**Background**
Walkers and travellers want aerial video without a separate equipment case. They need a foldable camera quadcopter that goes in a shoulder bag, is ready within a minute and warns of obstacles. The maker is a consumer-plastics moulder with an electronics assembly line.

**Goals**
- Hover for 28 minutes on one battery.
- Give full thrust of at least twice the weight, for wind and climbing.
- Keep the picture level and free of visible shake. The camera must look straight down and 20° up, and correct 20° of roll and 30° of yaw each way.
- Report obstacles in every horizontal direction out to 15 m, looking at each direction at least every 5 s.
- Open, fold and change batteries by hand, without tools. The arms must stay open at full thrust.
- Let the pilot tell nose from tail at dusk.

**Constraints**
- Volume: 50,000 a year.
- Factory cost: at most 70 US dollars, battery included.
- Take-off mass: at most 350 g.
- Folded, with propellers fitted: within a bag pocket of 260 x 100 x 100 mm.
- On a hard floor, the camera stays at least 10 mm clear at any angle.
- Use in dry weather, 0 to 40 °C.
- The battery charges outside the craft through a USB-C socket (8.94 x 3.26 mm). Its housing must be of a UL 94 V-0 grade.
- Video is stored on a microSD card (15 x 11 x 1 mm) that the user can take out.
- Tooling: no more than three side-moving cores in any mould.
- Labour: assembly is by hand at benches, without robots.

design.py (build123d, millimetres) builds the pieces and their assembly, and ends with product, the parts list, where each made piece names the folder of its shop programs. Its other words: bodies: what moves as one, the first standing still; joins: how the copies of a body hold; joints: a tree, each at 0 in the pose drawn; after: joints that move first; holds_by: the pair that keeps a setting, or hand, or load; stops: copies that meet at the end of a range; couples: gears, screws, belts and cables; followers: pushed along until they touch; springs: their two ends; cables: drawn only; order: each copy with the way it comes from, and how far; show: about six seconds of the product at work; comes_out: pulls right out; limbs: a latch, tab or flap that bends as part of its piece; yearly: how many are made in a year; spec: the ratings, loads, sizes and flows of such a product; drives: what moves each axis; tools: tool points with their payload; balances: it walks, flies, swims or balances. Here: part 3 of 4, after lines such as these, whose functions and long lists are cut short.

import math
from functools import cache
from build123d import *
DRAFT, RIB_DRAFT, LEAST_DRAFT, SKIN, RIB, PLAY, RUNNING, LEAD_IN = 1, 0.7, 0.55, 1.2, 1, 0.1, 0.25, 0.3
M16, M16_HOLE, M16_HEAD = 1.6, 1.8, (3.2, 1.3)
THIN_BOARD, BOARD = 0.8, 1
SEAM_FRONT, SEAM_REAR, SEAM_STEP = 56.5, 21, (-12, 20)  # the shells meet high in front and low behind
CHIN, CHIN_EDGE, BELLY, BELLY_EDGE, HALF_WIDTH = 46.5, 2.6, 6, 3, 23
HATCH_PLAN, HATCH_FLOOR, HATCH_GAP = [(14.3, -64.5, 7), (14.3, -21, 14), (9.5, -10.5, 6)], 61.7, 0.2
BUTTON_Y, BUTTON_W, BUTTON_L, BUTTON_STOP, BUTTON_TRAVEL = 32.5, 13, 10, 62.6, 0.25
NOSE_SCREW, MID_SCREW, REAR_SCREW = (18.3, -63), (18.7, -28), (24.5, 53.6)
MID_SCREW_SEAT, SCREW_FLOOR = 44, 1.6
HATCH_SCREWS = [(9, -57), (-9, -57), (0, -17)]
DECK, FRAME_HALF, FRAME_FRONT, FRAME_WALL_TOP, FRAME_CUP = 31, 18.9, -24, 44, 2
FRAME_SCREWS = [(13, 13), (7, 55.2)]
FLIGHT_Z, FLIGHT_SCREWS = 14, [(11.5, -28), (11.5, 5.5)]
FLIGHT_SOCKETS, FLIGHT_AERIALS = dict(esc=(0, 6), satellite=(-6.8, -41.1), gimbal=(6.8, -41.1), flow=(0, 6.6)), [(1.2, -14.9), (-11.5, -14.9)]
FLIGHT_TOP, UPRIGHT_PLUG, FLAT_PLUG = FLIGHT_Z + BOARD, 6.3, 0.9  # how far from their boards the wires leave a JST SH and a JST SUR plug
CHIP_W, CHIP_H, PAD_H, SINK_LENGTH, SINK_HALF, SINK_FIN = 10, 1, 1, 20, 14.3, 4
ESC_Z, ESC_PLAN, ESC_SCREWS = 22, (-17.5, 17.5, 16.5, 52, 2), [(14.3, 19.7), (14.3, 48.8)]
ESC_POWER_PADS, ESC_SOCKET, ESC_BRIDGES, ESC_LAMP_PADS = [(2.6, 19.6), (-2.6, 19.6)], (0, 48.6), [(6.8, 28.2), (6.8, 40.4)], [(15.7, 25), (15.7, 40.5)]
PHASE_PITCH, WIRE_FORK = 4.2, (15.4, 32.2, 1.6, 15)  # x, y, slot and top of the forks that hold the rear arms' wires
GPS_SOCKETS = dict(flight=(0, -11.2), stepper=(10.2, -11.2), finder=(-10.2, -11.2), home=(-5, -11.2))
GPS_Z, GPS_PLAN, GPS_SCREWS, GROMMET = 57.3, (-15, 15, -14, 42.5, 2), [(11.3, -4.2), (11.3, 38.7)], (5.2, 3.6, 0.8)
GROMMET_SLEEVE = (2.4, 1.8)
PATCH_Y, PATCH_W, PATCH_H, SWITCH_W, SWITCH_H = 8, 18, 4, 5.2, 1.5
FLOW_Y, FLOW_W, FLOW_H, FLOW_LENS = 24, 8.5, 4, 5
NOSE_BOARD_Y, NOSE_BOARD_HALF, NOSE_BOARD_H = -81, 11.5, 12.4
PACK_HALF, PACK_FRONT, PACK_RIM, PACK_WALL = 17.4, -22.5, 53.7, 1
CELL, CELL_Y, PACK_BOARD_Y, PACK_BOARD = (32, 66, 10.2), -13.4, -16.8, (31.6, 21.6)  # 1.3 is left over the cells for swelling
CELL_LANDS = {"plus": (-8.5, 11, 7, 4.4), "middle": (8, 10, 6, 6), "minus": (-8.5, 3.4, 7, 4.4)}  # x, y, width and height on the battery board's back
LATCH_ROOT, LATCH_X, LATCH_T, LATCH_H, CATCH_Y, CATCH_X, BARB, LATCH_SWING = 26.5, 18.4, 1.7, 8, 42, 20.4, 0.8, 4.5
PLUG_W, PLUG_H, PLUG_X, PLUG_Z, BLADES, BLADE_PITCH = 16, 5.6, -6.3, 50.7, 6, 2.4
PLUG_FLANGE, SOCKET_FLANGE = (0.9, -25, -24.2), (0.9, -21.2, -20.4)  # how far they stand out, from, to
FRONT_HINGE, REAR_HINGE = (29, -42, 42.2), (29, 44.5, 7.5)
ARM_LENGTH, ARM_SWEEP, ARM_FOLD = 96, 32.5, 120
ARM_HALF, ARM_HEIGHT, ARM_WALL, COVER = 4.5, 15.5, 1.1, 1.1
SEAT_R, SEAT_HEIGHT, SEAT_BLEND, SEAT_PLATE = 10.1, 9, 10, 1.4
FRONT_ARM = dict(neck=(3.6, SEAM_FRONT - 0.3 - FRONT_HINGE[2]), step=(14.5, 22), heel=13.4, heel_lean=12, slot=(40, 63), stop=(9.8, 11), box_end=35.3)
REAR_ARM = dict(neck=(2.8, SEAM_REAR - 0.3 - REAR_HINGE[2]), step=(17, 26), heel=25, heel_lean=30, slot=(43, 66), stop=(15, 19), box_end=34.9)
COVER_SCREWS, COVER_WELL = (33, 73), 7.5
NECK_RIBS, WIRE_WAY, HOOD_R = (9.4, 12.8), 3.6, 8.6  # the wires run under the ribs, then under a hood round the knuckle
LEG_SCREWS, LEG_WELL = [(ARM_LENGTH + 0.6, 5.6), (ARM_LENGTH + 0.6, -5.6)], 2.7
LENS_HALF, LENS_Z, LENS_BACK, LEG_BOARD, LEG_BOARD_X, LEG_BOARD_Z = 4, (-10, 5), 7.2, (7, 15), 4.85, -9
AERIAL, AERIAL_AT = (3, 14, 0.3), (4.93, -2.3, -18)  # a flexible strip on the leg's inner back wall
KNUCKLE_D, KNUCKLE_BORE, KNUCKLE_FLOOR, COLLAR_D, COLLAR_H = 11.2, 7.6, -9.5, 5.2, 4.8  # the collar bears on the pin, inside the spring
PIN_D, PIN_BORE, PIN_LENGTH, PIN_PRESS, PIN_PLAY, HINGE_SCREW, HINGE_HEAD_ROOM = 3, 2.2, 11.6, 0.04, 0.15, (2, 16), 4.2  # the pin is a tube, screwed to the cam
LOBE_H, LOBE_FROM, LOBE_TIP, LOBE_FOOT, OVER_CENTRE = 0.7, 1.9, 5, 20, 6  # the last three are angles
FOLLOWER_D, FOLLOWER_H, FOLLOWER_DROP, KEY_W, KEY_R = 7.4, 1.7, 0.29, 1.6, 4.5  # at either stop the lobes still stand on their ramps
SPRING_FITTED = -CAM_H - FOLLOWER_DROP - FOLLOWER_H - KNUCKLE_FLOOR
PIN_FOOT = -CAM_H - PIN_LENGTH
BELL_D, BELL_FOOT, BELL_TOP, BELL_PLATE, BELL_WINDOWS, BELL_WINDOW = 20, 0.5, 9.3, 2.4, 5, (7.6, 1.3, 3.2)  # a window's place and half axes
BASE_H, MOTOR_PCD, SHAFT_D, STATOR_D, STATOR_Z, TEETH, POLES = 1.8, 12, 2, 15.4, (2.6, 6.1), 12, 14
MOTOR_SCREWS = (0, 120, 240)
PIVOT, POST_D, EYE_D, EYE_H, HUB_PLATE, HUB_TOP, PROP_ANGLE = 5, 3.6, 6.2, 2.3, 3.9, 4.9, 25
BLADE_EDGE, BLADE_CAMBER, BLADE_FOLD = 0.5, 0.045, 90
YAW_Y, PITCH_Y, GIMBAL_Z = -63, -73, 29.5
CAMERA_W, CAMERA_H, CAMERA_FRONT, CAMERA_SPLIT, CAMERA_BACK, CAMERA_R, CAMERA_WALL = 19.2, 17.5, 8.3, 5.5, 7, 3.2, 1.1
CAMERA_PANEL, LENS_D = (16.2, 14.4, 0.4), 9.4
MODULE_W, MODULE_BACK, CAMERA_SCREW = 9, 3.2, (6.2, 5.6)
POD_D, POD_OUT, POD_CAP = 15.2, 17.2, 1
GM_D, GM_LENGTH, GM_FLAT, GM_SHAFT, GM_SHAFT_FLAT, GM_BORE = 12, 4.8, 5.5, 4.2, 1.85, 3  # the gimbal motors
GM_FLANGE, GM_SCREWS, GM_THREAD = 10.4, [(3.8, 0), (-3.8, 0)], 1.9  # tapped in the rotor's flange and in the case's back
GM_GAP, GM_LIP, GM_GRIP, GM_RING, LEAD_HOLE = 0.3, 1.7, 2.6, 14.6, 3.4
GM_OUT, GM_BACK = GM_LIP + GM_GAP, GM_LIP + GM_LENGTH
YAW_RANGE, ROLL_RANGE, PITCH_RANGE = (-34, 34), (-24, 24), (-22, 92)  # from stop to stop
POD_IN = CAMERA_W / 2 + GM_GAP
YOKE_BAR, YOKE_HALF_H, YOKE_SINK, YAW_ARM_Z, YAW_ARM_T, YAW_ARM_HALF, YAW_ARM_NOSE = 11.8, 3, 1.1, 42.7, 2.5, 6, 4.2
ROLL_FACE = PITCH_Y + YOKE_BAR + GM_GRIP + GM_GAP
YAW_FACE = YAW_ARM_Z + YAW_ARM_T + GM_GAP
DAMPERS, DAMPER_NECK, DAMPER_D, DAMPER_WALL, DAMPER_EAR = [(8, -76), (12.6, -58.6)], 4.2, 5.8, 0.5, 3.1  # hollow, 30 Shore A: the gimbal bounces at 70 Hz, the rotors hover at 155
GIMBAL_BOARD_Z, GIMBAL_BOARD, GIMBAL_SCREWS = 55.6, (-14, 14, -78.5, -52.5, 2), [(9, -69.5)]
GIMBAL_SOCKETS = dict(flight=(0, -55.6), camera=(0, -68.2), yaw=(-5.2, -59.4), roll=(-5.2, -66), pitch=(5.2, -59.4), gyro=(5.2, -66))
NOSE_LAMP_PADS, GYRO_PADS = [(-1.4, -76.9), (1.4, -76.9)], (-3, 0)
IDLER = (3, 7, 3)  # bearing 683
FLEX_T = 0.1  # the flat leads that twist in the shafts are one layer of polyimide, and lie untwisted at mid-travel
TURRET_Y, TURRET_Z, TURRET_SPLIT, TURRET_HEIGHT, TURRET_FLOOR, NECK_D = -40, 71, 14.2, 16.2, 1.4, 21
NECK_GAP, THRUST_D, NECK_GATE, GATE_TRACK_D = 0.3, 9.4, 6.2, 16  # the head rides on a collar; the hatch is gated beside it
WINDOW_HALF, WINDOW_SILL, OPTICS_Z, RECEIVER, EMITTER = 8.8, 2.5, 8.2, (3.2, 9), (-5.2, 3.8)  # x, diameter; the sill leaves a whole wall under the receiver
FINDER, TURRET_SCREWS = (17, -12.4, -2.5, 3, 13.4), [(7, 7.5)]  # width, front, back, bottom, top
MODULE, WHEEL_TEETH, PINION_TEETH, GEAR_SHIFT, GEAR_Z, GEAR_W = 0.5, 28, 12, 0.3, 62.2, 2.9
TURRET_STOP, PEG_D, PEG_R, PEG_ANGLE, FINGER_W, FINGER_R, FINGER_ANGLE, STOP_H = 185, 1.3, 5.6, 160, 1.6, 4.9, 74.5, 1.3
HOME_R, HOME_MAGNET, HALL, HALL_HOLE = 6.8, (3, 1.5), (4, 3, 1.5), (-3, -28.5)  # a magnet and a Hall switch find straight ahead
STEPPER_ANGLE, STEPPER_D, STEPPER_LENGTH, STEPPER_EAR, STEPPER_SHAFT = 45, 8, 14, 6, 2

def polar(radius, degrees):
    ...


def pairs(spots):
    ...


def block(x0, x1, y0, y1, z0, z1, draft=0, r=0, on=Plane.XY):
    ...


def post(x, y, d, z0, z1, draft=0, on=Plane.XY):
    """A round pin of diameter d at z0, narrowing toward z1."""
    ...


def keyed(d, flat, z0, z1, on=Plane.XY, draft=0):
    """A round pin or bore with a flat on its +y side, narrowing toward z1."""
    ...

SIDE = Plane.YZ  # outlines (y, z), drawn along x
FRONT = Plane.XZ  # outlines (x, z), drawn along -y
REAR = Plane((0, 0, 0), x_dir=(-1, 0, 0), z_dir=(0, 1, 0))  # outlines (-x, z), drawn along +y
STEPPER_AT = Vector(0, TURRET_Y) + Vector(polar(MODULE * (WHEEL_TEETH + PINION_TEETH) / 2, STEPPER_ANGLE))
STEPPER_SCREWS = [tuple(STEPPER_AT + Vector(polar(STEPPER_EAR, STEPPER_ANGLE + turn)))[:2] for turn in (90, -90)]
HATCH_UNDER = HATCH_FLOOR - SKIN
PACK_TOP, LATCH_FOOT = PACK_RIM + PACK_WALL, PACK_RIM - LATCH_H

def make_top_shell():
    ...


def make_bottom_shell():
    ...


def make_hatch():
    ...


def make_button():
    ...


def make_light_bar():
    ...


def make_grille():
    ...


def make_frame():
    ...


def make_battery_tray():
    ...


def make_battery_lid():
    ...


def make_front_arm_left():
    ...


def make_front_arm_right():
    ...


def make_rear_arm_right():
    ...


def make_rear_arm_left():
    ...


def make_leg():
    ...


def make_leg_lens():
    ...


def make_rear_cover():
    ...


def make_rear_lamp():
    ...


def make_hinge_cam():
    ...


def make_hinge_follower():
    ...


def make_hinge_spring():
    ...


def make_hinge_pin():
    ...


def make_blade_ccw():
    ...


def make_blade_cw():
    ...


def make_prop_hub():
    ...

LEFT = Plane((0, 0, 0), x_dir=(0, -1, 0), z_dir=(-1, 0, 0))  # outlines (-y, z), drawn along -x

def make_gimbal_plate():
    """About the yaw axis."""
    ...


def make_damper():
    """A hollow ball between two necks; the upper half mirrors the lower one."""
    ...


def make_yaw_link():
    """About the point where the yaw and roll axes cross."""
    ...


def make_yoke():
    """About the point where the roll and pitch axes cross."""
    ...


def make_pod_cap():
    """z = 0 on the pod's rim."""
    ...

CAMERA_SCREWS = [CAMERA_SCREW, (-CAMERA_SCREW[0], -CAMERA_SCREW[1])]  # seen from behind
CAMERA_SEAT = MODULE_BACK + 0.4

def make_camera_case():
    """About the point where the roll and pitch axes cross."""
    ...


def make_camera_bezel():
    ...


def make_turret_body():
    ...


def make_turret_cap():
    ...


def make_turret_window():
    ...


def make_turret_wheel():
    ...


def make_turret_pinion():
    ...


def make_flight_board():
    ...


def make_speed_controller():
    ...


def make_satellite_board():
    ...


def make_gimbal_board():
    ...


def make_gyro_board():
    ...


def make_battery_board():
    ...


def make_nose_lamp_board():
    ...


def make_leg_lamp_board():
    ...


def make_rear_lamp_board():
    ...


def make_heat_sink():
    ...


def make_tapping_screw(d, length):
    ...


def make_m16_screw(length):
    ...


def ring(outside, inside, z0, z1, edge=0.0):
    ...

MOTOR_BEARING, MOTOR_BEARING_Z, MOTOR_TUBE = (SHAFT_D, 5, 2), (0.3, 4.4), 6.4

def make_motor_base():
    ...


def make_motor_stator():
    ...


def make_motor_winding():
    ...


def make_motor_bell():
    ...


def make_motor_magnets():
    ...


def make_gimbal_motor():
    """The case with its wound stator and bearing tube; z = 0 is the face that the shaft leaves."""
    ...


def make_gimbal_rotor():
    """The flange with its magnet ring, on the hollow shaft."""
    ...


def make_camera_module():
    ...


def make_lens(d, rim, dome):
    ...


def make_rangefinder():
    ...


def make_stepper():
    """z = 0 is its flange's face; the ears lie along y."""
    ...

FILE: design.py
def make_stepper_shaft():
    seat = GEAR_Z - HATCH_UNDER
    with BuildPart() as shaft:
        add([post(0, 0, STEPPER_SHAFT, -3, seat), keyed(STEPPER_SHAFT, 0.7, seat, seat + GEAR_W)])
    return shaft.part


def make_slab(width, length, height, r=0.5):
    with BuildPart() as slab:
        with BuildSketch():
            RectangleRounded(width, length, r)
        extrude(amount=height)
    return slab.part


def make_cell():
    with BuildPart() as cell:
        Box(*CELL, align=(Align.CENTER, Align.MIN, Align.MIN))
        fillet(cell.edges().filter_by(Axis.Y), 1.5)
    return cell.part


def contact_blades(grow=0.0):
    return [block(x - 0.25 - grow, x + 0.25 + grow, PACK_FRONT - 1, PACK_FRONT + 3.8, -1.6, 1.6) for x in ((k - (BLADES - 1) / 2) * BLADE_PITCH for k in range(BLADES))]


def make_battery_plug():
    with BuildPart() as plug:
        add(block(-PLUG_W / 2, PLUG_W / 2, FRAME_FRONT - 3, PACK_FRONT - 0.2, -PLUG_H / 2, PLUG_H / 2))
        add(block(-PLUG_W / 2 - PLUG_FLANGE[0], PLUG_W / 2 + PLUG_FLANGE[0], *PLUG_FLANGE[1:], -PLUG_H / 2, PLUG_H / 2))
        add(contact_blades())
    return plug.part


def make_battery_socket():
    with BuildPart() as socket:
        add(block(-PLUG_W / 2, PLUG_W / 2, PACK_FRONT + PLAY, PACK_BOARD_Y - THIN_BOARD, -PLUG_H / 2, PLUG_H / 2))
        add(block(-PLUG_W / 2 - SOCKET_FLANGE[0], PLUG_W / 2 + SOCKET_FLANGE[0], *SOCKET_FLANGE[1:], -PLUG_H / 2, PLUG_H / 2))
        add(contact_blades(0.01), mode=Mode.SUBTRACT)
    return socket.part

def make_flow_camera():
    with BuildPart() as camera:
        add([block(-FLOW_W / 2, FLOW_W / 2, -FLOW_W / 2, FLOW_W / 2, 0, FLOW_H), post(0, 0, FLOW_LENS, 0, -0.9)])
    return camera.part


def make_switch():
    with BuildPart() as switch:
        add(block(-SWITCH_W / 2, SWITCH_W / 2, -SWITCH_W / 2, SWITCH_W / 2, 0, SWITCH_H - 0.6))
        add(post(0, 0, 2.1, 0.7 - BUTTON_TRAVEL, SWITCH_H), mode=Mode.SUBTRACT)
    return switch.part


def make_cable_tie():
    with BuildPart() as tie:
        with BuildSketch():
            RectangleRounded(3.8, 4.8, 1.4)
            RectangleRounded(2.4, 3.4, 0.7, mode=Mode.SUBTRACT)
        extrude(amount=1.8)
    return tie.part


def make_grommet():
    (outside, waist, flange), bore = GROMMET, GROMMET_SLEEVE[0]
    with BuildPart() as grommet:
        add([ring(outside, bore, -flange, 0), ring(waist, bore, 0, THIN_BOARD), ring(outside, bore, THIN_BOARD, THIN_BOARD + flange)])
    return grommet.part


# ---------------------------------------------------------------- where things stand
class Arm:
    """One of the four arms: side 1 is the left, end -1 the front."""

    def __init__(self, name, side, end):
        self.name, self.side, self.front, self.hand = name, side, end < 0, -side * end
        hinge = FRONT_HINGE if self.front else REAR_HINGE
        self.angle = 90 - side * (90 - end * ARM_SWEEP)
        self.seam, self.neck = (SEAM_FRONT, FRONT_ARM["neck"][0]) if self.front else (SEAM_REAR, REAR_ARM["neck"][0])
        self.x, self.y = side * hinge[0], hinge[1]
        self.place = Location((self.x, self.y, hinge[2]), (0, 0, self.angle))
        self.hinge = Location((self.x, self.y, self.seam), (0, 0, self.angle))
        self.seat = self.place * Pos(ARM_LENGTH, 0, SEAT_HEIGHT)
        self.bell = self.seat * Rot(0, 0, PROP_ANGLE - self.angle)
        self.hub = self.bell * Pos(0, 0, BELL_TOP)
        self.blades = [self.hub * Rot(0, 0, turn) * Pos(PIVOT, 0) for turn in (0, 180)]
        self.spin = -self.hand  # 1 is anticlockwise from above
        self.parked = (self.angle - PROP_ANGLE + 90) % 180 - 90  # the turn that lays the blades along the arm

    def at(self, x, y, z):
        return xyz(self.place * Pos(x, self.hand * y, z))


def xyz(place):
    return [round(v, 3) for v in place.position]


ARMS = [Arm("front left", 1, -1), Arm("front right", -1, -1), Arm("rear left", 1, 1), Arm("rear right", -1, 1)]
UNDER, UPRIGHT = Rot(180, 0, 0), Rot(90, 0, 0)
TURRET, STEPPER = Pos(0, TURRET_Y, TURRET_Z), Pos(STEPPER_AT.X, STEPPER_AT.Y, HATCH_UNDER)
CAMERA, CHIP = Pos(0, PITCH_Y, GIMBAL_Z), Pos(0, FLIGHT_SCREWS[0][1], FLIGHT_TOP)
GIMBAL_MOTORS = [Pos(0, YAW_Y, YAW_FACE + GM_LIP), Pos(0, ROLL_FACE + GM_LIP, GIMBAL_Z) * REAR.location, CAMERA * SIDE.offset(POD_IN + GM_LIP).location]
IDLER_AT = CAMERA * LEFT.offset(POD_IN + GM_LIP).location

if __name__ == "__main__":
    short, long, small = make_tapping_screw(1.7, 5), make_tapping_screw(1.7, 6), make_tapping_screw(1.4, 4)
    leg, leg_lens, leg_board, rear_cover, rear_lamp, rear_board = make_leg(), make_leg_lens(), make_leg_lamp_board(), make_rear_cover(), make_rear_lamp(), make_rear_lamp_board()
    pin, cam, follower, spring, hub = make_hinge_pin(), make_hinge_cam(), make_hinge_follower(), make_hinge_spring(), make_prop_hub()
    base, stator, winding, bell, magnets = make_motor_base(), make_motor_stator(), make_motor_winding(), make_motor_bell(), make_motor_magnets()
    bearing, blade_cw, blade_ccw = ring(MOTOR_BEARING[1], SHAFT_D + 0.02, 0, MOTOR_BEARING[2], 0.1), make_blade_cw(), make_blade_ccw()
    motor_screw, link_screw, blade_screw, damper, grommet, cell = make_m16_screw(3), make_m16_screw(4), make_m16_screw(6), make_damper(), make_grommet(), make_cell()
    gimbal_motor, gimbal_rotor, pod_cap, aerial = make_gimbal_motor(), make_gimbal_rotor(), make_pod_cap(), make_slab(*AERIAL)
    hinge_screw, tie, sleeve = make_tapping_screw(*HINGE_SCREW), make_cable_tie(), ring(*GROMMET_SLEEVE, -GROMMET[2], THIN_BOARD + GROMMET[2])
    assembly = Compound(children=[
        Pos() * make_bottom_shell(),  # Bottom shell-1
        Pos() * make_top_shell(),  # Top shell-1
        Pos() * make_frame(),  # Frame-1
        Pos() * make_grille(),  # Grille-1
        Pos() * make_hatch(),  # Hatch-1
        Pos() * make_button(),  # Power button-1
        Pos() * make_light_bar(),  # Light bar-1
        *[Pos(x, y, z) * UNDER * long for at, z in ((NOSE_SCREW, SEAM_FRONT - SCREW_FLOOR), (MID_SCREW, MID_SCREW_SEAT), (REAR_SCREW, SEAM_REAR - SCREW_FLOOR)) for x, y in pairs([at])],  # Shell screw
        *[Pos(x, y, DECK - FRAME_CUP) * short for x, y in pairs(FRAME_SCREWS)],  # Frame screw
        *[Pos(x, y, HATCH_UNDER) * UNDER * short for x, y in HATCH_SCREWS],  # Hatch screw
        Pos(0, NOSE_BOARD_Y, CHIN + SKIN) * UPRIGHT * make_nose_lamp_board(),  # Nose lamp board-1
        Pos(0, 0, FLIGHT_Z) * make_flight_board(),  # Flight board-1
        CHIP * make_slab(CHIP_W, CHIP_W, CHIP_H),  # Video chip-1
        CHIP * Pos(0, 0, CHIP_H) * make_slab(CHIP_W, CHIP_W, PAD_H - 0.2),  # Thermal pad-1
        CHIP * make_heat_sink(),  # Heat sink-1
        *[Pos(x, y, FLIGHT_TOP + 1) * long for x, y in pairs(FLIGHT_SCREWS[:1])],  # Sink screw
        Pos(0, 0, ESC_Z) * make_speed_controller(),  # Speed controller-1
        *[Pos(x, y, z + BOARD) * short for spots, z in ((FLIGHT_SCREWS[1:], FLIGHT_Z), (ESC_SCREWS, ESC_Z)) for x, y in pairs(spots)],  # Board screw
        Pos(0, FLOW_Y, BELLY + SKIN) * make_flow_camera(),  # Flow camera-1
        Pos(0, 0, GPS_Z) * make_satellite_board(),  # Satellite board-1
        Pos(0, PATCH_Y, GPS_Z + THIN_BOARD) * make_slab(PATCH_W, PATCH_W, PATCH_H, 2),  # Patch antenna-1
        Pos(0, BUTTON_Y, GPS_Z + THIN_BOARD) * make_switch(),  # Switch-1
        Pos(0, BUTTON_Y, GPS_Z + THIN_BOARD) * ring(2, 0, 0.7, SWITCH_H),  # Switch plunger-1
        *[Pos(x, y, GPS_Z) * grommet for x, y in pairs(GPS_SCREWS)],  # Grommet
        *[Pos(x, y, GPS_Z) * sleeve for x, y in pairs(GPS_SCREWS)],  # Grommet sleeve
        *[Pos(x, y, GPS_Z - GROMMET[2]) * UNDER * long for x, y in pairs(GPS_SCREWS)],  # Satellite screw
        Pos(PLUG_X, 0, PLUG_Z) * make_battery_plug(),  # Battery plug-1
        Pos() * make_battery_tray(),  # Battery tray-1
        Pos() * make_battery_lid(),  # Battery lid-1
        *[Pos(0, CELL_Y, DECK + PACK_WALL + k * CELL[2]) * cell for k in range(2)],  # Cell
        Pos(0, PACK_BOARD_Y, DECK + PACK_WALL) * UPRIGHT * make_battery_board(),  # Battery board-1
        Pos(PLUG_X, 0, PLUG_Z) * make_battery_socket(),  # Battery socket-1
        ARMS[0].place * make_front_arm_left(),  # Front left arm-1
        ARMS[1].place * make_front_arm_right(),  # Front right arm-1
        ARMS[2].place * make_rear_arm_left(),  # Rear left arm-1
        ARMS[3].place * make_rear_arm_right(),  # Rear right arm-1
        *[a.place * leg for a in ARMS[:2]],  # Leg
        *[a.place * leg_lens for a in ARMS[:2]],  # Leg lens
        *[a.place * Pos(ARM_LENGTH + LEG_BOARD_X, 0, LEG_BOARD_Z) * SIDE.location * leg_board for a in ARMS[:2]],  # Leg lamp board
        *[a.place * Pos(ARM_LENGTH + AERIAL_AT[0], a.hand * AERIAL_AT[1], AERIAL_AT[2]) * Rot(0, -0.66, 0) * SIDE.location * aerial for a in ARMS[:2]],  # Aerial
        *[a.place * rear_cover for a in ARMS[2:]],  # Rear cover
        *[a.place * Pos(ARM_LENGTH, 0) * rear_lamp for a in ARMS[2:]],  # Rear lamp
        *[a.place * Pos(ARM_LENGTH, 0, COVER + RIB + THIN_BOARD) * UNDER * rear_board for a in ARMS[2:]],  # Rear lamp board
        *[a.place * Pos(x, 0, COVER_WELL - COVER) * UNDER * short for a in ARMS for x in COVER_SCREWS],  # Cover screw
        *[a.place * Pos(x, y, LEG_WELL - COVER) * UNDER * short for a in ARMS[:2] for x, y in LEG_SCREWS],  # Leg screw
        *[a.place * Pos(NECK_RIBS[-1] + 1.3, a.hand * 0.7, a.neck + 2.3) * SIDE.location * tie for a in ARMS],  # Cable tie
        *[a.hinge * Pos(0, 0, PIN_FOOT) * pin for a in ARMS],  # Hinge pin
        *[a.hinge * Pos(0, 0, PIN_FOOT) * UNDER * hinge_screw for a in ARMS],  # Hinge screw
        *[a.hinge * Rot(0, 0, 0 if a.hand > 0 else 180 - ARM_FOLD) * cam for a in ARMS],  # Hinge cam
        *[a.hinge * Pos(0, 0, -FOLLOWER_DROP) * follower for a in ARMS],  # Hinge follower
        *[a.hinge * Pos(0, 0, KNUCKLE_FLOOR) * spring for a in ARMS],  # Hinge spring
        *[a.seat * base for a in ARMS],  # Motor base
        *[a.seat * stator for a in ARMS],  # Motor stator
        *[a.seat * winding for a in ARMS],  # Motor winding
        *[a.seat * Pos(0, 0, z) * bearing for a in ARMS for z in MOTOR_BEARING_Z],  # Motor bearing
        *[a.bell * bell for a in ARMS],  # Motor bell
        *[a.bell * magnets for a in ARMS],  # Motor magnets
        *[a.seat * Pos(*polar(MOTOR_PCD / 2, turn), -SEAT_PLATE) * UNDER * motor_screw for a in ARMS for turn in MOTOR_SCREWS],  # Motor screw
        *[a.hub * hub for a in ARMS],  # Propeller hub
        *[place * blade_cw for a in ARMS if a.spin < 0 for place in a.blades],  # Clockwise blade
        *[place * blade_ccw for a in ARMS if a.spin > 0 for place in a.blades],  # Anticlockwise blade
        *[place * Pos(0, 0, HUB_PLATE) * blade_screw for a in ARMS for place in a.blades],  # Blade screw
        *[Pos(x, y) * damper for x, y in pairs(DAMPERS)],  # Damper
        Pos(0, YAW_Y) * make_gimbal_plate(),  # Gimbal plate-1
        Pos(0, 0, GIMBAL_BOARD_Z) * make_gimbal_board(),  # Gimbal board-1
        *[Pos(x, y, GIMBAL_BOARD_Z + THIN_BOARD) * small for x, y in pairs(GIMBAL_SCREWS)],  # Gimbal screw
        *[place * gimbal_motor for place in GIMBAL_MOTORS],  # Gimbal motor
        *[place * gimbal_rotor for place in GIMBAL_MOTORS],  # Gimbal rotor
        *[place * Pos(x, y, GM_LENGTH + SKIN) * motor_screw for place in GIMBAL_MOTORS[:2] for x, y in GM_SCREWS],  # Gimbal motor screw
        *[GIMBAL_MOTORS[0] * Pos(x, y, -GM_OUT - YAW_ARM_T) * UNDER * link_screw for x, y in GM_SCREWS],  # Yaw link screw
        *[GIMBAL_MOTORS[1] * Pos(x, y, YOKE_SINK - GM_OUT - GM_GRIP) * UNDER * motor_screw for x, y in GM_SCREWS],  # Yoke screw
        Pos(0, YAW_Y, GIMBAL_Z) * make_yaw_link(),  # Yaw link-1
        CAMERA * make_yoke(),  # Yoke-1
        *[CAMERA * plane.offset(POD_OUT).location * pod_cap for plane in (SIDE, LEFT)],  # Pod cap
        IDLER_AT * ring(IDLER[1], 4.4, 0, IDLER[2], 0.15),  # Idler outer ring-1
        IDLER_AT * ring(4.3, IDLER[0], 0, IDLER[2], 0.1),  # Idler inner ring-1
        IDLER_AT * Pos(0, 0, -GM_OUT - GM_GRIP) * ring(IDLER[0], 0, 0, 8, LEAD_IN),  # Idler pin-1
        CAMERA * make_camera_case(),  # Camera case-1
        CAMERA * make_camera_bezel(),  # Camera bezel-1
        CAMERA * make_camera_module(),  # Camera module-1
        CAMERA * REAR.offset(MODULE_BACK).location * make_gyro_board(),  # Gyro board-1
        CAMERA * FRONT.offset(CAMERA_SPLIT + 0.8).location * make_lens(LENS_D - 1, 0.6, 1),  # Camera lens-1
        *[CAMERA * REAR.location * Pos(x, z, CAMERA_SEAT + 1.2) * make_tapping_screw(1.4, 5) for x, z in CAMERA_SCREWS],  # Camera screw
        TURRET * make_turret_body(),  # Turret body-1
        TURRET * make_turret_cap(),  # Turret cap-1
        TURRET * make_turret_window(),  # Turret window-1
        TURRET * make_rangefinder(),  # Rangefinder-1
        TURRET * FRONT.location * Pos(RECEIVER[0], OPTICS_Z, 0.5 - FINDER[1]) * make_lens(RECEIVER[1], 0.2, 0.9),  # Receiver lens-1
        TURRET * FRONT.location * Pos(EMITTER[0], OPTICS_Z, 0.5 - FINDER[1]) * make_lens(EMITTER[1], 0.3, 0.3),  # Emitter lens-1
        *[TURRET * Pos(x, y, 1.6) * UNDER * short for x, y in pairs(TURRET_SCREWS)],  # Turret screw
        TURRET * Pos(0, HOME_R, TURRET_FLOOR) * ring(HOME_MAGNET[0], 0, 0, HOME_MAGNET[1]),  # Home magnet-1
        TURRET * Pos(0, HOME_R, -NECK_GAP - SKIN) * UNDER * make_slab(*HALL),  # Hall switch-1
        Pos(0, TURRET_Y, GEAR_Z) * make_turret_wheel(),  # Turret wheel-1
        Pos(STEPPER_AT.X, STEPPER_AT.Y, GEAR_Z) * make_turret_pinion(),  # Turret pinion-1
        STEPPER * Rot(0, 0, STEPPER_ANGLE) * make_stepper(),  # Stepper-1
        STEPPER * make_stepper_shaft(),  # Stepper shaft-1
        *[Pos(x, y, HATCH_FLOOR) * motor_screw for x, y in STEPPER_SCREWS],  # Stepper screw
    ])


# ---------------------------------------------------------------- the product
UP, DOWN, AHEAD, BEHIND, PORT, STARBOARD = [0, 0, 1], [0, 0, -1], [0, -1, 0], [0, 1, 0], [1, 0, 0], [-1, 0, 0]
GREY, DARK, BLACK, FLEX = "#6e7073 plastic", "#2c2d2f plastic", "#151516 plastic", "#b8741a plastic"


def copies(name, first, last=None):
    return [f"{name}-{k}" for k in range(first, (last or first) + 1)]


def own(name, k, each=1):
    """The copies of a piece that belong to arm k."""
    return copies(name, k * each + 1, k * each + each)


def made(name, material, finish, **more):
    return {name: {"folder": name.lower().replace(" ", "_"), "material": material, "finish": finish, **more}}


def bought(name, what, finish, material, grams, **more):
    return {name: {"bought": what, "finish": finish, "material": material, "grams": grams, **more}}


def tapped(spots, z0, z1):
    return [{"male": False, "d": M16, "pitch": 0.35, "from": [x, y, z0], "to": [x, y, z1]} for x, y in spots]


def put(what, way=None, travel=30, **more):
    return {"put": what if isinstance(what, list) else [what], **({"from": way, "travel": travel} if way else {}), **more}


def lead(d, finish, *legs):
    """A cable through runs of points, each run on one body."""
    spots = [(body, Vector(*at)) for body, *run in legs for at in run]
    ways = [((here - before).normalized() if before != here else Vector()) + ((after - here).normalized() if after != here else Vector())
            for (_, before), (_, here), (_, after) in zip(spots[:1] + spots, spots, spots[1:] + spots[-1:])]
    return {"d": d, "finish": finish, "through": [[body, [round(v, 2) for v in at], [round(v, 3) for v in way.normalized()]] for (body, at), way in zip(spots, ways)]}


def loom(ways, d, *legs):
    """Wires side by side along x: plus, minus and the signals."""
    finishes = ["red rubber", "black rubber"] + ["white rubber"] * (ways - 2)
    return [lead(d, finish, *((body, *((x + (d + 0.05) * (k - (ways - 1) / 2), y, z) for x, y, z in run)) for body, *run in legs)) for k, finish in enumerate(finishes)]


def arm_piece(k):
    return f"{ARMS[k].name.capitalize()} arm-1"


def blade_copies(k):
    return own("Anticlockwise blade" if ARMS[k].spin > 0 else "Clockwise blade", k // 2, 2)


def motor_fixed(k):
    return own("Motor base", k) + own("Motor stator", k) + own("Motor winding", k) + own("Motor bearing", k, 2)


def motor_moving(k):
    return own("Motor bell", k) + own("Motor magnets", k)


def cover_copies(k):
    return [c for name in (("Leg", "Aerial", "Leg lens", "Leg lamp board") if k < 2 else ("Rear cover", "Rear lamp", "Rear lamp board")) for c in own(name, k % 2)]


def arm_bodies(k, a):
    return {f"{a.name} arm": [arm_piece(k), *cover_copies(k), *own("Cover screw", k, 2), *motor_fixed(k), *own("Motor screw", k, 3), *own("Hinge spring", k), *own("Cable tie", k), *own("Leg screw", k, 2) * a.front],
            f"{a.name} follower": own("Hinge follower", k),
            f"{a.name} rotor": motor_moving(k) + own("Propeller hub", k) + own("Blade screw", k, 2),
            **{f"{a.name} blade {n + 1}": [blade] for n, blade in enumerate(blade_copies(k))}}


def arm_joints(k, a):
    first = {f"{b.name} {joint}": value for b in ARMS[k % 2 + 2:k % 2 + 3] * a.front for joint, value in (("rotor", b.parked), ("fold", b.hand * ARM_FOLD))}  # a rear arm folds before the front one
    return [{"name": f"{a.name} fold", "type": "hinge", "on": "frame", "moves": f"{a.name} arm", "at": xyz(a.hinge), "axis": UP, "range": sorted((0, a.hand * ARM_FOLD)),
             "after": {**first, f"{a.name} rotor": a.parked}, "lifted": True, "holds_by": own("Hinge follower", k) + own("Hinge cam", k)},
            {"name": f"{a.name} detent", "type": "slide", "on": f"{a.name} arm", "moves": f"{a.name} follower", "at": xyz(a.hinge), "axis": UP, "range": [round(FOLLOWER_DROP - LOBE_H - PLAY, 2), FOLLOWER_DROP]},
            {"name": f"{a.name} rotor", "type": "hinge", "on": f"{a.name} arm", "moves": f"{a.name} rotor", "at": xyz(a.hub), "axis": UP},
            *({"name": f"{a.name} blade {n + 1}", "type": "hinge", "on": f"{a.name} rotor", "moves": f"{a.name} blade {n + 1}", "at": xyz(place), "axis": UP, "range": [-BLADE_FOLD, BLADE_FOLD], "holds_by": "load"} for n, place in enumerate(a.blades))]


def arm_steps(k, a):
    cover, *fittings = cover_copies(k)
    return [{"group": f"{a.name} cover", "steps": [put(cover), *(put(fitting, UP) for fitting in fittings)]},
            {"group": f"{a.name} arm", "steps": [put(arm_piece(k)), put(motor_fixed(k) + motor_moving(k), UP), put(own("Motor screw", k, 3), DOWN), put(own("Cable tie", k), in_place="tied"), put(f"@{a.name} cover", DOWN),
                                                  put(own("Cover screw", k, 2) + own("Leg screw", k, 2) * a.front, DOWN, 50), put(own("Hinge spring", k), UP), put(own("Hinge follower", k), UP)]}]


def arm_cables(a):
    """Three phase wires, two lamp wires and, in a front arm, an aerial."""
    arm, tip, s, top = f"{a.name} arm", ARM_LENGTH, a.side, ESC_Z + BOARD
    outer, inner = HOOD_R - RIB - 0.6, KNUCKLE_D / 2 + 0.55  # the two lanes under the hood

    def run(y, z, low):
        """Along the beam beside the screw bosses, through the tie, and under the hood at height low."""
        neck, lane = ([(15.2, 1.2, 0.45), (11, 1.3, 0), (8.2, 2, 0)], outer) if y > 0 else ([(15.2, 0.1, 0.45), (10.5, 0.3, 0), (7.2, 1.3, 0)], inner)
        return [a.at(*p) for p in ((tip - 16, y * 0.9, z - 4.5), (COVER_SCREWS[1] + 2, y, z - 1.5), (COVER_SCREWS[1] - 3, y, z), (53, y * 0.9, z), (COVER_SCREWS[0], y, z), (27, y * 0.9, z - 1),
                                   *((x, across, low + lift) for x, across, lift in neck), *((*polar(lane, turn), low) for turn in (35, 62, 89)))]

    def inboard(low, lane):
        """In through the flank's window, to a loop that takes up the 14 mm which the hood brings in as the arm folds."""
        way, z = 1 if a.front else -1, a.place.position.Z + low
        spots = [polar(lane, 118), (-7, lane - 3), (-10.5, lane - 5.5), (-13.5, lane - 6.5)]
        return [(s * (FRONT_HINGE[0] + x), a.y + way * y, z - a.front * drop) for (x, y), drop in zip(spots, (0, 0, 0.8, 4.5))]

    def to_pad(k, low, lane, x, y):
        """From the front, down behind the grille and along under the deck; from the rear, through the fork and up round the board's edge."""
        if a.front:
            drop = 12.2 + 1.1 * k if k < 3 else 11.4 + 0.7 * k
            return [(s * drop, -41 + k * 0.5, 36), (s * (drop - 1), -34, 30.5), (s * min(lane, 12), -25, 27.5 - 0.7 * (k > 3)), (s * lane, 2, 27.2), (s * lane, y - 9, 27.2), (x, y - 2.2, 26.4), (x, y, top + 0.8), (x, y, top)]
        z, (fork_x, fork_y, *_), rise = a.place.position.Z + low, WIRE_FORK, 29.4 - 1.1 * k
        fork_x += 0.3 if k < 3 else -0.5
        return [(s * 12.6, 40.5, z), (s * fork_x, fork_y + 2, z), (s * fork_x, fork_y - 1.6, z), (s * 18.4, rise - 1.5, z + 4), (s * 19.4, rise + 1, 22), (s * 17.6, rise + 5, 26.6), (x + s * 1.5, y - 2, 26.4), (x, y, top + 0.8), (x, y, top)]

    (bridge_x, bridge_y), (lamp_x, lamp_y) = ESC_BRIDGES[not a.front], ESC_LAMP_PADS[not a.front]
    cables = []
    for k in range(3):
        low, y = a.neck + 2.85 - 1.05 * k, 0.85 * (k - 1)
        cables.append(lead(1, "black rubber", (arm, a.at(tip - 6.4, y, SEAT_HEIGHT + STATOR_Z[0] - 0.6), a.at(tip - 6.6, y, 8.4), a.at(tip - 9.4, y + 0.4, 6.4 - 0.6 * k), *run(2.53, 11.2 - 1.05 * k, low)),
                           ("frame", *inboard(low, outer), *to_pad(k, low, 6 + 1.1 * k, s * (bridge_x + (k - 1) * PHASE_PITCH), bridge_y))))
    for k, finish in enumerate(("grey rubber", "black rubber")):
        low, side = a.neck + 2.6 - 0.7 * k, 2 * k - 1
        across = a.hand * 1.5 * side
        lamp = [(tip + LEG_BOARD_X, across, 4), (tip, across, 4), (tip - 8, -1.5 + across / 3, 4.6)] if a.front else [
            (tip + 3 * side, -3.6 * a.hand, COVER + RIB + THIN_BOARD), (tip + 3 * side - 1.8, -3.2 * a.hand, 4.6 + 0.6 * k), (tip - 9, -1.5, 5 + 0.6 * k)]
        cables.append(lead(0.6, finish, (arm, *(a.at(*p) for p in lamp), *run(-2.53, 11 - 0.7 * k, low)), ("frame", *inboard(low, inner), *to_pad(3 + k, low, 16.2 + 0.7 * k, s * lamp_x, lamp_y + 2.6 * k))))
    if a.front:
        x, y = FLIGHT_AERIALS[s < 0]
        cables.append(lead(0.8, "grey rubber", (arm, a.at(tip + AERIAL_AT[0] + 0.7, *AERIAL_AT[1:]), a.at(tip + 5.8, -4.2, -10), a.at(tip + 5.7, -4.3, 0.4), a.at(tip + 4.4, -4, 3.8), a.at(tip + 1.5, -2.9, 4.7), a.at(tip - 7, -2.7, 4.6), *run(-2.53, 9.4, a.neck + 1.1)),
                           ("frame", *inboard(a.neck + 1.1, inner), (s * 16, -41.5, 33), (s * 14.4, -34, 24), (s * 14.2, -26, 20.5), (s * 13, -19, 19), (x + s * 1.5, y - 1.5, 18), (x, y, FLIGHT_TOP + 1.2))))
    return cables


def gimbal_flex(name, stages, *end):
    """The flat lead from that socket of the gimbal board, through the shafts as far as that stage."""
    yaw_back, roll_back, pod, bar, top = YAW_FACE + GM_BACK, ROLL_FACE + GM_BACK, POD_OUT - 0.4, PITCH_Y + YOKE_BAR, GIMBAL_BOARD_Z + THIN_BOARD
    x, y = GIMBAL_SOCKETS[name]
    legs = [("frame", (x, y, top + 0.8), (x * 0.3, YAW_Y + (y - YAW_Y) * 0.3, top + 1.4), (0, YAW_Y, GIMBAL_BOARD_Z), (0, YAW_Y, yaw_back)),
            ("yaw link", (0, YAW_Y, YAW_ARM_Z - 0.4), (1, YAW_Y + 1.6, YAW_ARM_Z - 1.9), (5, YAW_Y + 3.4, YAW_ARM_Z - 2.4), (6.9, ROLL_FACE + 1, GIMBAL_Z + 10), (4, roll_back, GIMBAL_Z + 8.4),
             (1.6, roll_back + 2.2, GIMBAL_Z + 5.5), (0.2, roll_back + 2.2, GIMBAL_Z + 1), (0, roll_back, GIMBAL_Z)),
            ("yoke", (0, bar + 0.2, GIMBAL_Z), (1.2, bar - 0.45, GIMBAL_Z), (5, bar - 0.45, GIMBAL_Z + 0.8), (10, bar - 0.5, GIMBAL_Z + 3.2), (13.5, bar - 1, GIMBAL_Z + 3.6), (16.4, bar - 1.8, GIMBAL_Z + 2.6), (pod, PITCH_Y + 8, GIMBAL_Z + 0.4), (pod, PITCH_Y + 2, GIMBAL_Z)),
            ("camera", (pod - 1, PITCH_Y, GIMBAL_Z), (CAMERA_W / 2 - GM_GRIP, PITCH_Y, GIMBAL_Z), *((x, PITCH_Y + y, GIMBAL_Z) for x, y in end))]
    return lead(FLEX_T, FLEX, *legs[:stages])


def into_satellite(name, z=GPS_Z - FLAT_PLUG):
    """The straight run into a socket at the satellite board's front edge."""
    x, y = GPS_SOCKETS[name]
    return [(x, y - 6, z), (x, y, z)]


def cell_tab(land, cell):
    """From the lower (0) or upper (1) cell to that land of the battery board."""
    (x, z, *_), floor = CELL_LANDS[land], DECK + PACK_WALL
    middle = floor + (cell + 0.5) * CELL[2]
    end = floor + z + (land == "middle") * (3 * cell - 1.5)
    return lead(0.3, "nickel", ("battery", (x, CELL_Y, middle), (x, CELL_Y - 1.8, middle + (end - middle) * 0.3), (x, PACK_BOARD_Y, end)))


MOTOR = "brushless outrunner motor 1504, 2500 rpm/V, 7.6 V 35 W"
GIMBAL_MOTOR = "hollow-shaft brushless gimbal motor 12 x 4.8, 7.6 V 0.5 W, with sine and cosine Hall sensors"
STEPPER_MOTOR = "geared stepper motor 8 mm, 1:25, 5 V 0.5 W"
CAMERA_UNIT = "camera module 1/3.2 inch with lens, 3.3 V 0.3 W"
FINDER_UNIT = "laser rangefinder module 20 m, class 1, 3.3 V 0.3 W"
SWITCH_UNIT = "tactile switch 5.2 x 5.2 x 1.5, 12 V 50 mA"
ARM_STEPS = [step for k, a in enumerate(ARMS) for step in arm_steps(k, a)]
LATCH_BOX = lambda side: [sorted((side * (LATCH_X - 0.3), side * 24))[k:k + 1] + [(LATCH_ROOT + 1.5, 57)[k], (LATCH_FOOT - 1, PACK_RIM + 1)[k]] for k in (0, 1)]

product = {
    "name": "W5 folding camera quadcopter",
    "yearly": 50000,
    "pieces": {
        **made("Bottom shell", "ABS", GREY), **made("Top shell", "ABS", GREY), **made("Hatch", "ABS", GREY), **made("Power button", "ABS", GREY),
        **made("Frame", "ABS", DARK), **made("Grille", "ABS", BLACK), **made("Light bar", "PC", "white plastic"),
        **made("Battery tray", "ABS V0", GREY), **made("Battery lid", "ABS V0", GREY),
        **made("Front left arm", "ABS", GREY), **made("Front right arm", "ABS", GREY), **made("Rear left arm", "ABS", GREY), **made("Rear right arm", "ABS", GREY),
        **made("Leg", "ABS", GREY), **made("Leg lens", "PC", "white plastic"), **made("Rear cover", "ABS", GREY), **made("Rear lamp", "PC", "#3a22f0 plastic"),
        **made("Hinge pin", "stainless steel 304", "stainless steel"), **made("Hinge cam", "PA6-GF30", BLACK), **made("Hinge follower", "acetal (POM)", "white plastic"), **made("Hinge spring", "stainless steel 304", "stainless steel"),
        **made("Propeller hub", "PA6-GF30", BLACK), **made("Clockwise blade", "PA6", DARK), **made("Anticlockwise blade", "PA6", DARK),
        **made("Damper", "silicone", "#55575a rubber"), **made("Gimbal plate", "PC-ABS", BLACK), **made("Yaw link", "PC-ABS", DARK), **made("Yoke", "PC-ABS", DARK), **made("Pod cap", "PC-ABS", DARK),
        **made("Camera case", "ABS", BLACK), **made("Camera bezel", "ABS", BLACK),
        **made("Turret body", "ABS", GREY), **made("Turret cap", "ABS", GREY), **made("Turret window", "PC", BLACK),
        **made("Turret wheel", "PA6", "white plastic"), **made("Turret pinion", "PA6", "white plastic"),
        **made("Heat sink", "aluminium 6063-T6", "black anodised aluminium"),
        **{name: made(name, "FR4", "green")[name] for name in ("Flight board", "Speed controller", "Satellite board", "Gimbal board", "Gyro board", "Battery board", "Nose lamp board", "Leg lamp board", "Rear lamp board")},
        **{name: {"bought": "TAPPING 1.7x5"} for name in ("Frame screw", "Hatch screw", "Board screw", "Cover screw", "Leg screw", "Turret screw")},
        **{name: {"bought": "TAPPING 1.7x6"} for name in ("Shell screw", "Sink screw", "Satellite screw")},
        "Hinge screw": {"bought": "TAPPING 2x16"}, "Home magnet": {"bought": "MAGNET 3x1.5"}, "Gimbal screw": {"bought": "TAPPING 1.4x4"}, "Camera screw": {"bought": "TAPPING 1.4x5"},
        # The M1.6 screws come with a locking patch, which their standard's name leaves out
        **{name: {"bought": "ISO7045 M1.6x3"} for name in ("Motor screw", "Stepper screw", "Gimbal motor screw", "Yoke screw")},

        "Yaw link screw": {"bought": "ISO7045 M1.6x4"}, "Blade screw": {"bought": "ISO7045 M1.6x6", "finish": "blackened steel"},
        "Idler outer ring": {"bought": "BEARING 683"}, "Idler inner ring": {"bought": "BEARING 683"}, "Idler pin": {"bought": "ISO2338 3x8"},
        **bought("Motor base", MOTOR, "aluminium", "aluminium", 1.2, threads=tapped([polar(MOTOR_PCD / 2, turn) for turn in MOTOR_SCREWS], 0, BASE_H)),
        **bought("Motor stator", MOTOR, "dark grey steel", "steel", 2.3), **bought("Motor winding", MOTOR, "copper", "copper", 1.9), **bought("Motor bearing", MOTOR, "steel", "steel", 0.2),
        **bought("Motor bell", MOTOR, "aluminium", "aluminium", 3.2, threads=tapped([(PIVOT, 0), (-PIVOT, 0)], BELL_TOP, BELL_TOP - BELL_PLATE)), **bought("Motor magnets", MOTOR, "nickel", "steel", 1.8),
        **bought("Gimbal motor", GIMBAL_MOTOR, "dark grey steel", "steel", 1.9, threads=tapped(GM_SCREWS, GM_LENGTH, GM_LENGTH - GM_THREAD - 0.6)),
        **bought("Gimbal rotor", GIMBAL_MOTOR, "steel", "steel", 1.1, threads=tapped(GM_SCREWS, -GM_OUT, GM_THREAD - GM_OUT)),
        **bought("Camera module", CAMERA_UNIT, BLACK, "PC", 1.6), **bought("Camera lens", CAMERA_UNIT, "#3f5a50 plastic", "glass", 0.1),
        **bought("Rangefinder", FINDER_UNIT, BLACK, "PC", 2.6), **bought("Receiver lens", FINDER_UNIT, "#70757a plastic", "glass", 0.1), **bought("Emitter lens", FINDER_UNIT, "#4a4d50 plastic", "glass", 0.02),
        **bought("Stepper", STEPPER_MOTOR, "steel", "steel", 3.4, threads=tapped([(0, STEPPER_EAR), (0, -STEPPER_EAR)], 0, -2)), **bought("Stepper shaft", STEPPER_MOTOR, "steel", "steel", 0.2),
        **bought("Cell", "lithium polymer pouch cell 103266, 3.8 V 3000 mAh", "aluminium", "aluminium", 48),
        **bought("Battery plug", "battery blade plug, 6 blades, 30 A", BLACK, "PA6", 0.9), **bought("Battery socket", "battery blade socket, 6 ways, flanged, 30 A", BLACK, "PA6", 0.9),
        **bought("Video chip", "video processor QFN-88 10 x 10, 3.3 V 1.5 W", BLACK, "epoxy", 0.3), **bought("Thermal pad", "thermal pad 10 x 10, 3 W/mK", "#5aa9dc rubber", "silicone", 0.2),
        **bought("Flow camera", "optical flow camera module, 3.3 V 0.1 W", BLACK, "PC", 0.6), **bought("Patch antenna", "ceramic GNSS patch antenna 18 x 18 x 4", "#d9b08c plastic", "ceramic", 5.5),
        **bought("Switch", SWITCH_UNIT, "steel", "PA6", 0.08), **bought("Switch plunger", SWITCH_UNIT, BLACK, "PA6", 0.01),
        **bought("Aerial", "flexible 2.4 and 5 GHz aerial 3 x 14 on a coaxial lead", "copper", "copper", 0.1),
        **bought("Grommet", "silicone damping grommet for a 3.6 mm hole", "black rubber", "silicone", 0.04), **bought("Grommet sleeve", "brass spacer 2.4 x 1.8 x 2.4", "brass", "brass", 0.04),
        **bought("Hall switch", "Hall switch TO-92S on a lead, 3.3 V 5 mA", BLACK, "epoxy", 0.1), **bought("Cable tie", "cable tie 1.8 mm", BLACK, "PA6", 0.02),
    },
    "bodies": {
        "frame": ["Bottom shell-1"],
        **{body: members for k, a in enumerate(ARMS) for body, members in arm_bodies(k, a).items()},
        "yaw link": ["Yaw link-1", "Gimbal rotor-1", "Gimbal motor-2", *copies("Yaw link screw", 1, 2), *copies("Gimbal motor screw", 3, 4)],
        "yoke": ["Yoke-1", "Gimbal rotor-2", "Gimbal motor-3", "Pod cap-1", "Pod cap-2", "Idler outer ring-1", *copies("Yoke screw", 1, 2)],
        "camera": ["Camera case-1", "Camera bezel-1", "Camera module-1", "Camera lens-1", "Gyro board-1", *copies("Camera screw", 1, 2), "Gimbal rotor-3", "Idler inner ring-1", "Idler pin-1"],
        "turret": ["Turret body-1", "Turret cap-1", "Turret window-1", "Rangefinder-1", "Receiver lens-1", "Emitter lens-1", *copies("Turret screw", 1, 2), "Turret wheel-1", "Home magnet-1"],
        "pinion": ["Turret pinion-1", "Stepper shaft-1"],
        "battery": ["Battery tray-1", "Battery lid-1", "Cell-1", "Cell-2", "Battery board-1", "Battery socket-1"],
        "button": ["Power button-1", "Switch plunger-1"],
    },
    "joins": [
        *([f"{part}-{k}", f"Leg-{k}", "glue"] for k in (1, 2) for part in ("Aerial", "Leg lens", "Leg lamp board")),
        *([damper, other, "snap"] for damper in copies("Damper", 1, 4) for other in ("Bottom shell-1", "Gimbal plate-1")),
        *([grommet, "Satellite board-1", "snap"] for grommet in copies("Grommet", 1, 4)),
        *([cover_copies(k)[0], arm_piece(k), "glue"] for k in range(4)),  # solvent cement closes each arm into a tube that does not twist
        *([f"Rear lamp-{k}", f"Rear cover-{k}", "glue"] for k in (1, 2)),
        *([f"Hinge {part}-{k}", shell, "press"] for k in range(1, 5) for part, shell in (("pin", "Bottom shell-1"), ("cam", "Top shell-1"))),
        ["Gimbal motor-3", "Yoke-1", "glue"], ["Gimbal rotor-3", "Camera case-1", "glue"], ["Gyro board-1", "Camera module-1", "glue"],
        ["Pod cap-1", "Yoke-1", "glue"], ["Pod cap-2", "Yoke-1", "glue"], ["Idler outer ring-1", "Yoke-1", "glue"],
        ["Idler pin-1", "Camera case-1", "glue"], ["Idler pin-1", "Idler inner ring-1", "press"],  # the pin's m6 gives the fit; both are drawn at 3
        ["Turret window-1", "Rangefinder-1", "glue"], ["Turret wheel-1", "Turret body-1", "glue"], ["Turret pinion-1", "Stepper shaft-1", "press"],
        ["Home magnet-1", "Turret body-1", "glue"], ["Hall switch-1", "Hatch-1", "glue"],
        ["Battery lid-1", "Battery tray-1", "weld"],  # ultrasonic; the energy director that melts away is left out
        ["Battery socket-1", "Battery board-1", "solder"], ["Battery plug-1", "Frame-1", "glue"],
        ["Cell-1", "Battery tray-1", "glue"], ["Cell-2", "Cell-1", "glue"],  # adhesive tape
        ["Video chip-1", "Flight board-1", "solder"], ["Thermal pad-1", "Video chip-1", "glue"], ["Patch antenna-1", "Satellite board-1", "solder"], ["Switch-1", "Satellite board-1", "solder"], ["Flow camera-1", "Bottom shell-1", "glue"],
    ],
    "joints": [
        *(joint for k, a in enumerate(ARMS) for joint in arm_joints(k, a)),
        {"name": "gimbal yaw", "type": "hinge", "on": "frame", "moves": "yaw link", "at": [0, YAW_Y, YAW_FACE], "axis": UP, "range": list(YAW_RANGE)},
        {"name": "gimbal roll", "type": "hinge", "on": "yaw link", "moves": "yoke", "at": [0, ROLL_FACE, GIMBAL_Z], "axis": BEHIND, "range": list(ROLL_RANGE)},
        {"name": "gimbal pitch", "type": "hinge", "on": "yoke", "moves": "camera", "at": [0, PITCH_Y, GIMBAL_Z], "axis": PORT, "range": list(PITCH_RANGE)},
        {"name": "turret", "type": "hinge", "on": "frame", "moves": "turret", "at": xyz(TURRET), "axis": UP, "range": [-TURRET_STOP, TURRET_STOP]},
        {"name": "turret pinion", "type": "hinge", "on": "frame", "moves": "pinion", "at": xyz(STEPPER), "axis": UP},
        {"name": "battery", "type": "slide", "on": "frame", "moves": "battery", "at": [0, 0, DECK], "axis": BEHIND, "range": [0, 86], "comes_out": True,
         "after": {"left latch": LATCH_SWING, "right latch": LATCH_SWING}, "holds_by": ["Battery tray-1", "Top shell-1"]},
        {"name": "button", "type": "slide", "on": "frame", "moves": "button", "at": [0, BUTTON_Y, BUTTON_STOP], "axis": DOWN, "range": [0, BUTTON_TRAVEL], "holds_by": ["Switch plunger-1", "Switch-1"]},
    ],
    "limbs": [{"name": f"{name} latch", "of": "Battery tray-1", "box": LATCH_BOX(side), "at": [side * (LATCH_X + LATCH_T / 2), LATCH_ROOT + 1.5, PACK_RIM], "axis": [0, 0, side], "range": [0, LATCH_SWING]} for name, side in (("left", 1), ("right", -1))],
    "stops": [
        *({"joint": f"{a.name} fold", "at": end, "between": [arm_piece(k), "Bottom shell-1"]} for k, a in enumerate(ARMS) for end in (0, a.hand * ARM_FOLD)),
        *({"joint": joint, "at": end, "between": list(pair)} for joint, ends, *pair in (
            ("gimbal yaw", YAW_RANGE, "Yaw link-1", "Gimbal plate-1"), ("gimbal roll", ROLL_RANGE, "Yoke-1", "Yaw link-1"), ("gimbal pitch", PITCH_RANGE, "Camera case-1", "Yoke-1"),
            ("turret", (-TURRET_STOP, TURRET_STOP), "Turret wheel-1", "Turret pinion-1")) for end in ends),
    ],
    "followers": [{"joint": f"{a.name} detent", "between": own("Hinge follower", k) + own("Hinge cam", k), "toward": 1} for k, a in enumerate(ARMS)],
    "springs": [{"copy": own("Hinge spring", k)[0], "from": [f"{a.name} arm", [a.x, a.y, a.seam + KNUCKLE_FLOOR]], "to": [f"{a.name} follower", [a.x, a.y, a.seam + KNUCKLE_FLOOR + SPRING_FITTED]]} for k, a in enumerate(ARMS)],
    "couples": [{"follows": "turret pinion", "drive": "turret", "ratio": -WHEEL_TEETH / PINION_TEETH, "between": ["Turret pinion-1", "Turret wheel-1"]}],
    "drives": [
        *({"joint": f"{a.name} rotor", "by": own("Motor stator", k) + own("Motor bell", k), "rated": 0.011, "peak": 0.017, "speed": 84000, "brake": False} for k, a in enumerate(ARMS)),
        *({"joint": f"gimbal {axis}", "by": [f"Gimbal motor-{k + 1}", f"Gimbal rotor-{k + 1}"], "rated": 0.001, "peak": 0.002, "speed": 100, "brake": False} for k, axis in enumerate(("yaw", "roll", "pitch"))),
        {"joint": "turret", "by": ["Stepper-1", "Stepper shaft-1"], "rated": 0.006, "peak": 0.01, "speed": 180, "brake": False},
    ],
    "tools": [{"on": "Camera case-1", "at": [0, PITCH_Y - CAMERA_FRONT, GIMBAL_Z], "payload_kg": 0}],
    "balances": True,
    # Rails:  pack, 2 cells, 7.6 V, 6 A hovering and 19 A at most: battery board (30 A fuse, protection that trips above 30 A, thermistor, USB-C charger), blade plug, speed controller.
    #         7.6 V, 2 A fuse: speed controller to flight board.  5 V, 0.3 A, 3.3 V, 0.7 A and 1.1 V, 0.8 A: step-down converters on the flight board.
    #         7.6 V switched, 0.4 A: flight board to gimbal board, whose own converter gives 3.3 V, 0.12 A to camera, gyro and Hall sensors.
    #         The speed controller sleeps on the pack while the craft is off.
    # Rotors: one three-phase bridge each on the speed controller, 2.2 A hovering and 4.5 A at most, sensorless on a star of resistors; three 0.2 mm2 phase wires in each arm, soldered from above.
    # Lamps:  the flight processor blinks the arm lamps (7.6 V, 0.06 A) through the speed controller, a pair of wires in each arm; nose bar from the gimbal board.
    # Gimbal: three drivers on the gimbal board. Each motor, the camera and the gyro behind it has a flat lead 2 mm wide, whose plug lies along it and passes the 3 mm shafts.
    # Turret: stepper drivers and the ports of rangefinder and Hall switch on the satellite board; the rangefinder's lead twists in the spindle, which its plug, 1.4 x 3 from the side, passes.
    # Other:  flow camera and both aerials (control 2.4 GHz, video 5 GHz) on the flight board; the power button wakes it; the motors are stopped by radio, there is no stop button.
    "cables": [
        *(cable for a in ARMS for cable in arm_cables(a)),
        *(lead(2.3, finish, ("frame", (PLUG_X + dx, FRAME_FRONT - 3, PLUG_Z), (PLUG_X + dx, -34, 44.5), (PLUG_X + dx, -34, 34), (x * 0.9 - 2, -25, 27.6), (x * 0.9, -14, 27.8), (x, 4, 28.2), (x, 13, 28), (x, y, ESC_Z + BOARD)))
          for finish, dx, (x, y) in zip(("red rubber", "black rubber"), (4.5, -4.5), ESC_POWER_PADS)),
        cell_tab("minus", 0), cell_tab("middle", 0), cell_tab("middle", 1), cell_tab("plus", 1),
        *loom(9, 0.5, ("frame", (*ESC_SOCKET, ESC_Z), (*ESC_SOCKET, ESC_Z - UPRIGHT_PLUG), (0, 45.5, 12.8), (0, 30, 13.8), (0, 17, 16), (0, 12.6, 21), (0, 9.2, 24.4), (*FLIGHT_SOCKETS["esc"], FLIGHT_TOP + UPRIGHT_PLUG), (*FLIGHT_SOCKETS["esc"], FLIGHT_TOP))),
        *loom(4, 0.4, ("frame", (0, FLOW_Y - 2, BELLY + SKIN + FLOW_H), (0, 19.5, 12.8), (0, 12, FLIGHT_Z - FLAT_PLUG), (*FLIGHT_SOCKETS["flow"], FLIGHT_Z - FLAT_PLUG))),
        *loom(10, 0.4, ("frame", (*FLIGHT_SOCKETS["satellite"], FLIGHT_TOP), (*FLIGHT_SOCKETS["satellite"], 24), (PLUG_X, -43, 50), (PLUG_X, -40.5, 53.5), (PLUG_X, -38, 50), (PLUG_X, -37, 30), (PLUG_X, -34.5, 26.5), (PLUG_X, -32, 30),
                        (PLUG_X, -31, 50), (-5, -28, 55.6), (-2, -22, GPS_Z - FLAT_PLUG), *into_satellite("flight"))),  # its loop lets the top shell be held 70 mm up
        lead(0.3, FLEX, ("frame", (*FLIGHT_SOCKETS["gimbal"], FLIGHT_TOP + 0.8), (6.8, -42.8, 20), (4, -43, 46), (3, -43.5, 54), (2, -47, 57.2), (0, -52, 57.6), (*GIMBAL_SOCKETS["flight"], GIMBAL_BOARD_Z + THIN_BOARD + 0.8))),
        *(lead(0.5, finish, ("frame", (x, y, GIMBAL_BOARD_Z), (x, y - 0.8, 54.7), (x, -79.6, 54), (x, -80, 52.3), (x, NOSE_BOARD_Y, CHIN + SKIN + 3.6))) for finish, (x, y) in zip(("red rubber", "black rubber"), NOSE_LAMP_PADS)),
        gimbal_flex("yaw", 1), gimbal_flex("roll", 2), gimbal_flex("pitch", 3), gimbal_flex("camera", 4, (MODULE_W / 2, 1.5)),
        gimbal_flex("gyro", 4, (5.7, 1.5), (5.3, 4), (4.2, 4.8), (-GYRO_PADS[0], MODULE_BACK + THIN_BOARD)),
        *loom(3, 0.4, ("frame", (0, TURRET_Y + HOME_R, TURRET_Z - 3), (-0.8, -31.8, 66.4), (-2.5, -29.5, 64), (*HALL_HOLE, 60.8), (-4.3, -24, 59), *into_satellite("home", GPS_Z + THIN_BOARD + FLAT_PLUG))),
        *loom(4, 0.4, ("frame", (STEPPER_AT.X + 2, STEPPER_AT.Y + 3.4, 53), (9.8, -25.5, 56), *into_satellite("stepper"))),
        *loom(4, 0.4, ("frame", *reversed(into_satellite("finder")), (-10, -27, 57.4), (-6, -35, 57.6), (-1.5, -38.6, 58), (0, TURRET_Y, HATCH_UNDER)),
              ("turret", (0, TURRET_Y, TURRET_Z), (0, TURRET_Y + 0.8, TURRET_Z + 5), (0, TURRET_Y + FINDER[2], TURRET_Z + 9))),
    ],
    "order": [
        put("Bottom shell-1"), put("Flow camera-1", UP, 60),
        {"group": "flight board", "steps": [put("Flight board-1"), put("Video chip-1", UP), put("Thermal pad-1", UP)]},
        put("@flight board", UP, 60), put("Heat sink-1", UP, 60), put(copies("Sink screw", 1, 2) + copies("Board screw", 1, 2), UP, 60), put("Grille-1", UP, 60),
        {"group": "camera module", "steps": [put(["Camera module-1", "Camera lens-1"]), put("Gyro board-1", BEHIND)]},
        {"group": "camera", "steps": [put("Camera case-1"), put("@camera module", AHEAD), put("Camera bezel-1", AHEAD), put(copies("Camera screw", 1, 2), BEHIND)]},
        {"group": "idler", "steps": [put(["Idler outer ring-1", "Idler inner ring-1"]), put("Idler pin-1", STARBOARD)]},  # pressed on the bench, with a hollow anvil under the inner ring
        {"group": "yoke", "steps": [put("Yoke-1"), put(["Gimbal motor-2", "Gimbal rotor-2"], BEHIND), put(copies("Yoke screw", 1, 2), AHEAD), put("@camera", AHEAD), put(["Gimbal motor-3", "Gimbal rotor-3"], PORT),
                                    put("@idler", STARBOARD), put("Pod cap-1", PORT), put("Pod cap-2", STARBOARD)]},
        {"group": "gimbal", "steps": [put("Yaw link-1"), put(["Gimbal motor-1", "Gimbal rotor-1"], UP), put(copies("Yaw link screw", 1, 2), DOWN), put("@yoke", AHEAD), put(copies("Gimbal motor screw", 3, 4), BEHIND)]},
        put(copies("Damper", 1, 4), UP), put("Gimbal plate-1", UP), put("@gimbal", path=[[0, 0, -6.8], [0, -4.5, 0], [0, 0, -45]]),  # the gimbal is tested as a unit, and hangs on two screws
        put(copies("Gimbal motor screw", 1, 2), UP), put("Gimbal board-1", UP), put(copies("Gimbal screw", 1, 2), UP), put("Light bar-1", UP), put("Nose lamp board-1", UP),
        put(copies("Hinge pin", 1, 4), UP), *ARM_STEPS, *(put(f"@{a.name} arm", UP, 60) for a in ARMS),
        put("Speed controller-1", UP, 60), put(copies("Board screw", 3, 6), UP, 60),  # all wires are soldered and plugged while both boards lie open
        put("Frame-1", UP, 60), put(copies("Frame screw", 1, 4), UP, 60), put("Battery plug-1", UP, 60),
        {"group": "turret", "steps": [put("Turret body-1"), put("Home magnet-1", UP), put(["Rangefinder-1", "Receiver lens-1", "Emitter lens-1"], UP), put("Turret window-1", AHEAD), put("Turret cap-1", UP), put(copies("Turret screw", 1, 2), DOWN)]},
        {"group": "hatch", "steps": [put("Hatch-1"), put("Hall switch-1", DOWN), put("@turret", UP), put("Turret wheel-1", DOWN)]},
        {"group": "satellite board", "steps": [put("Satellite board-1"), put("Patch antenna-1", UP), put(["Switch-1", "Switch plunger-1"], UP), put(copies("Grommet", 1, 4), UP), put(copies("Grommet sleeve", 1, 4), UP)]},
        {"group": "top", "steps": [put("Top shell-1"), put(["Stepper-1", "Stepper shaft-1"], DOWN, 50), put(copies("Stepper screw", 1, 2), UP), put("Turret pinion-1", UP), put("@hatch", UP), put(copies("Hatch screw", 1, 3), DOWN, 50),
                                   put("Power button-1", DOWN, 50), put("@satellite board", DOWN, 50), put(copies("Satellite screw", 1, 4), DOWN, 50), put(copies("Hinge cam", 1, 4), DOWN)]},
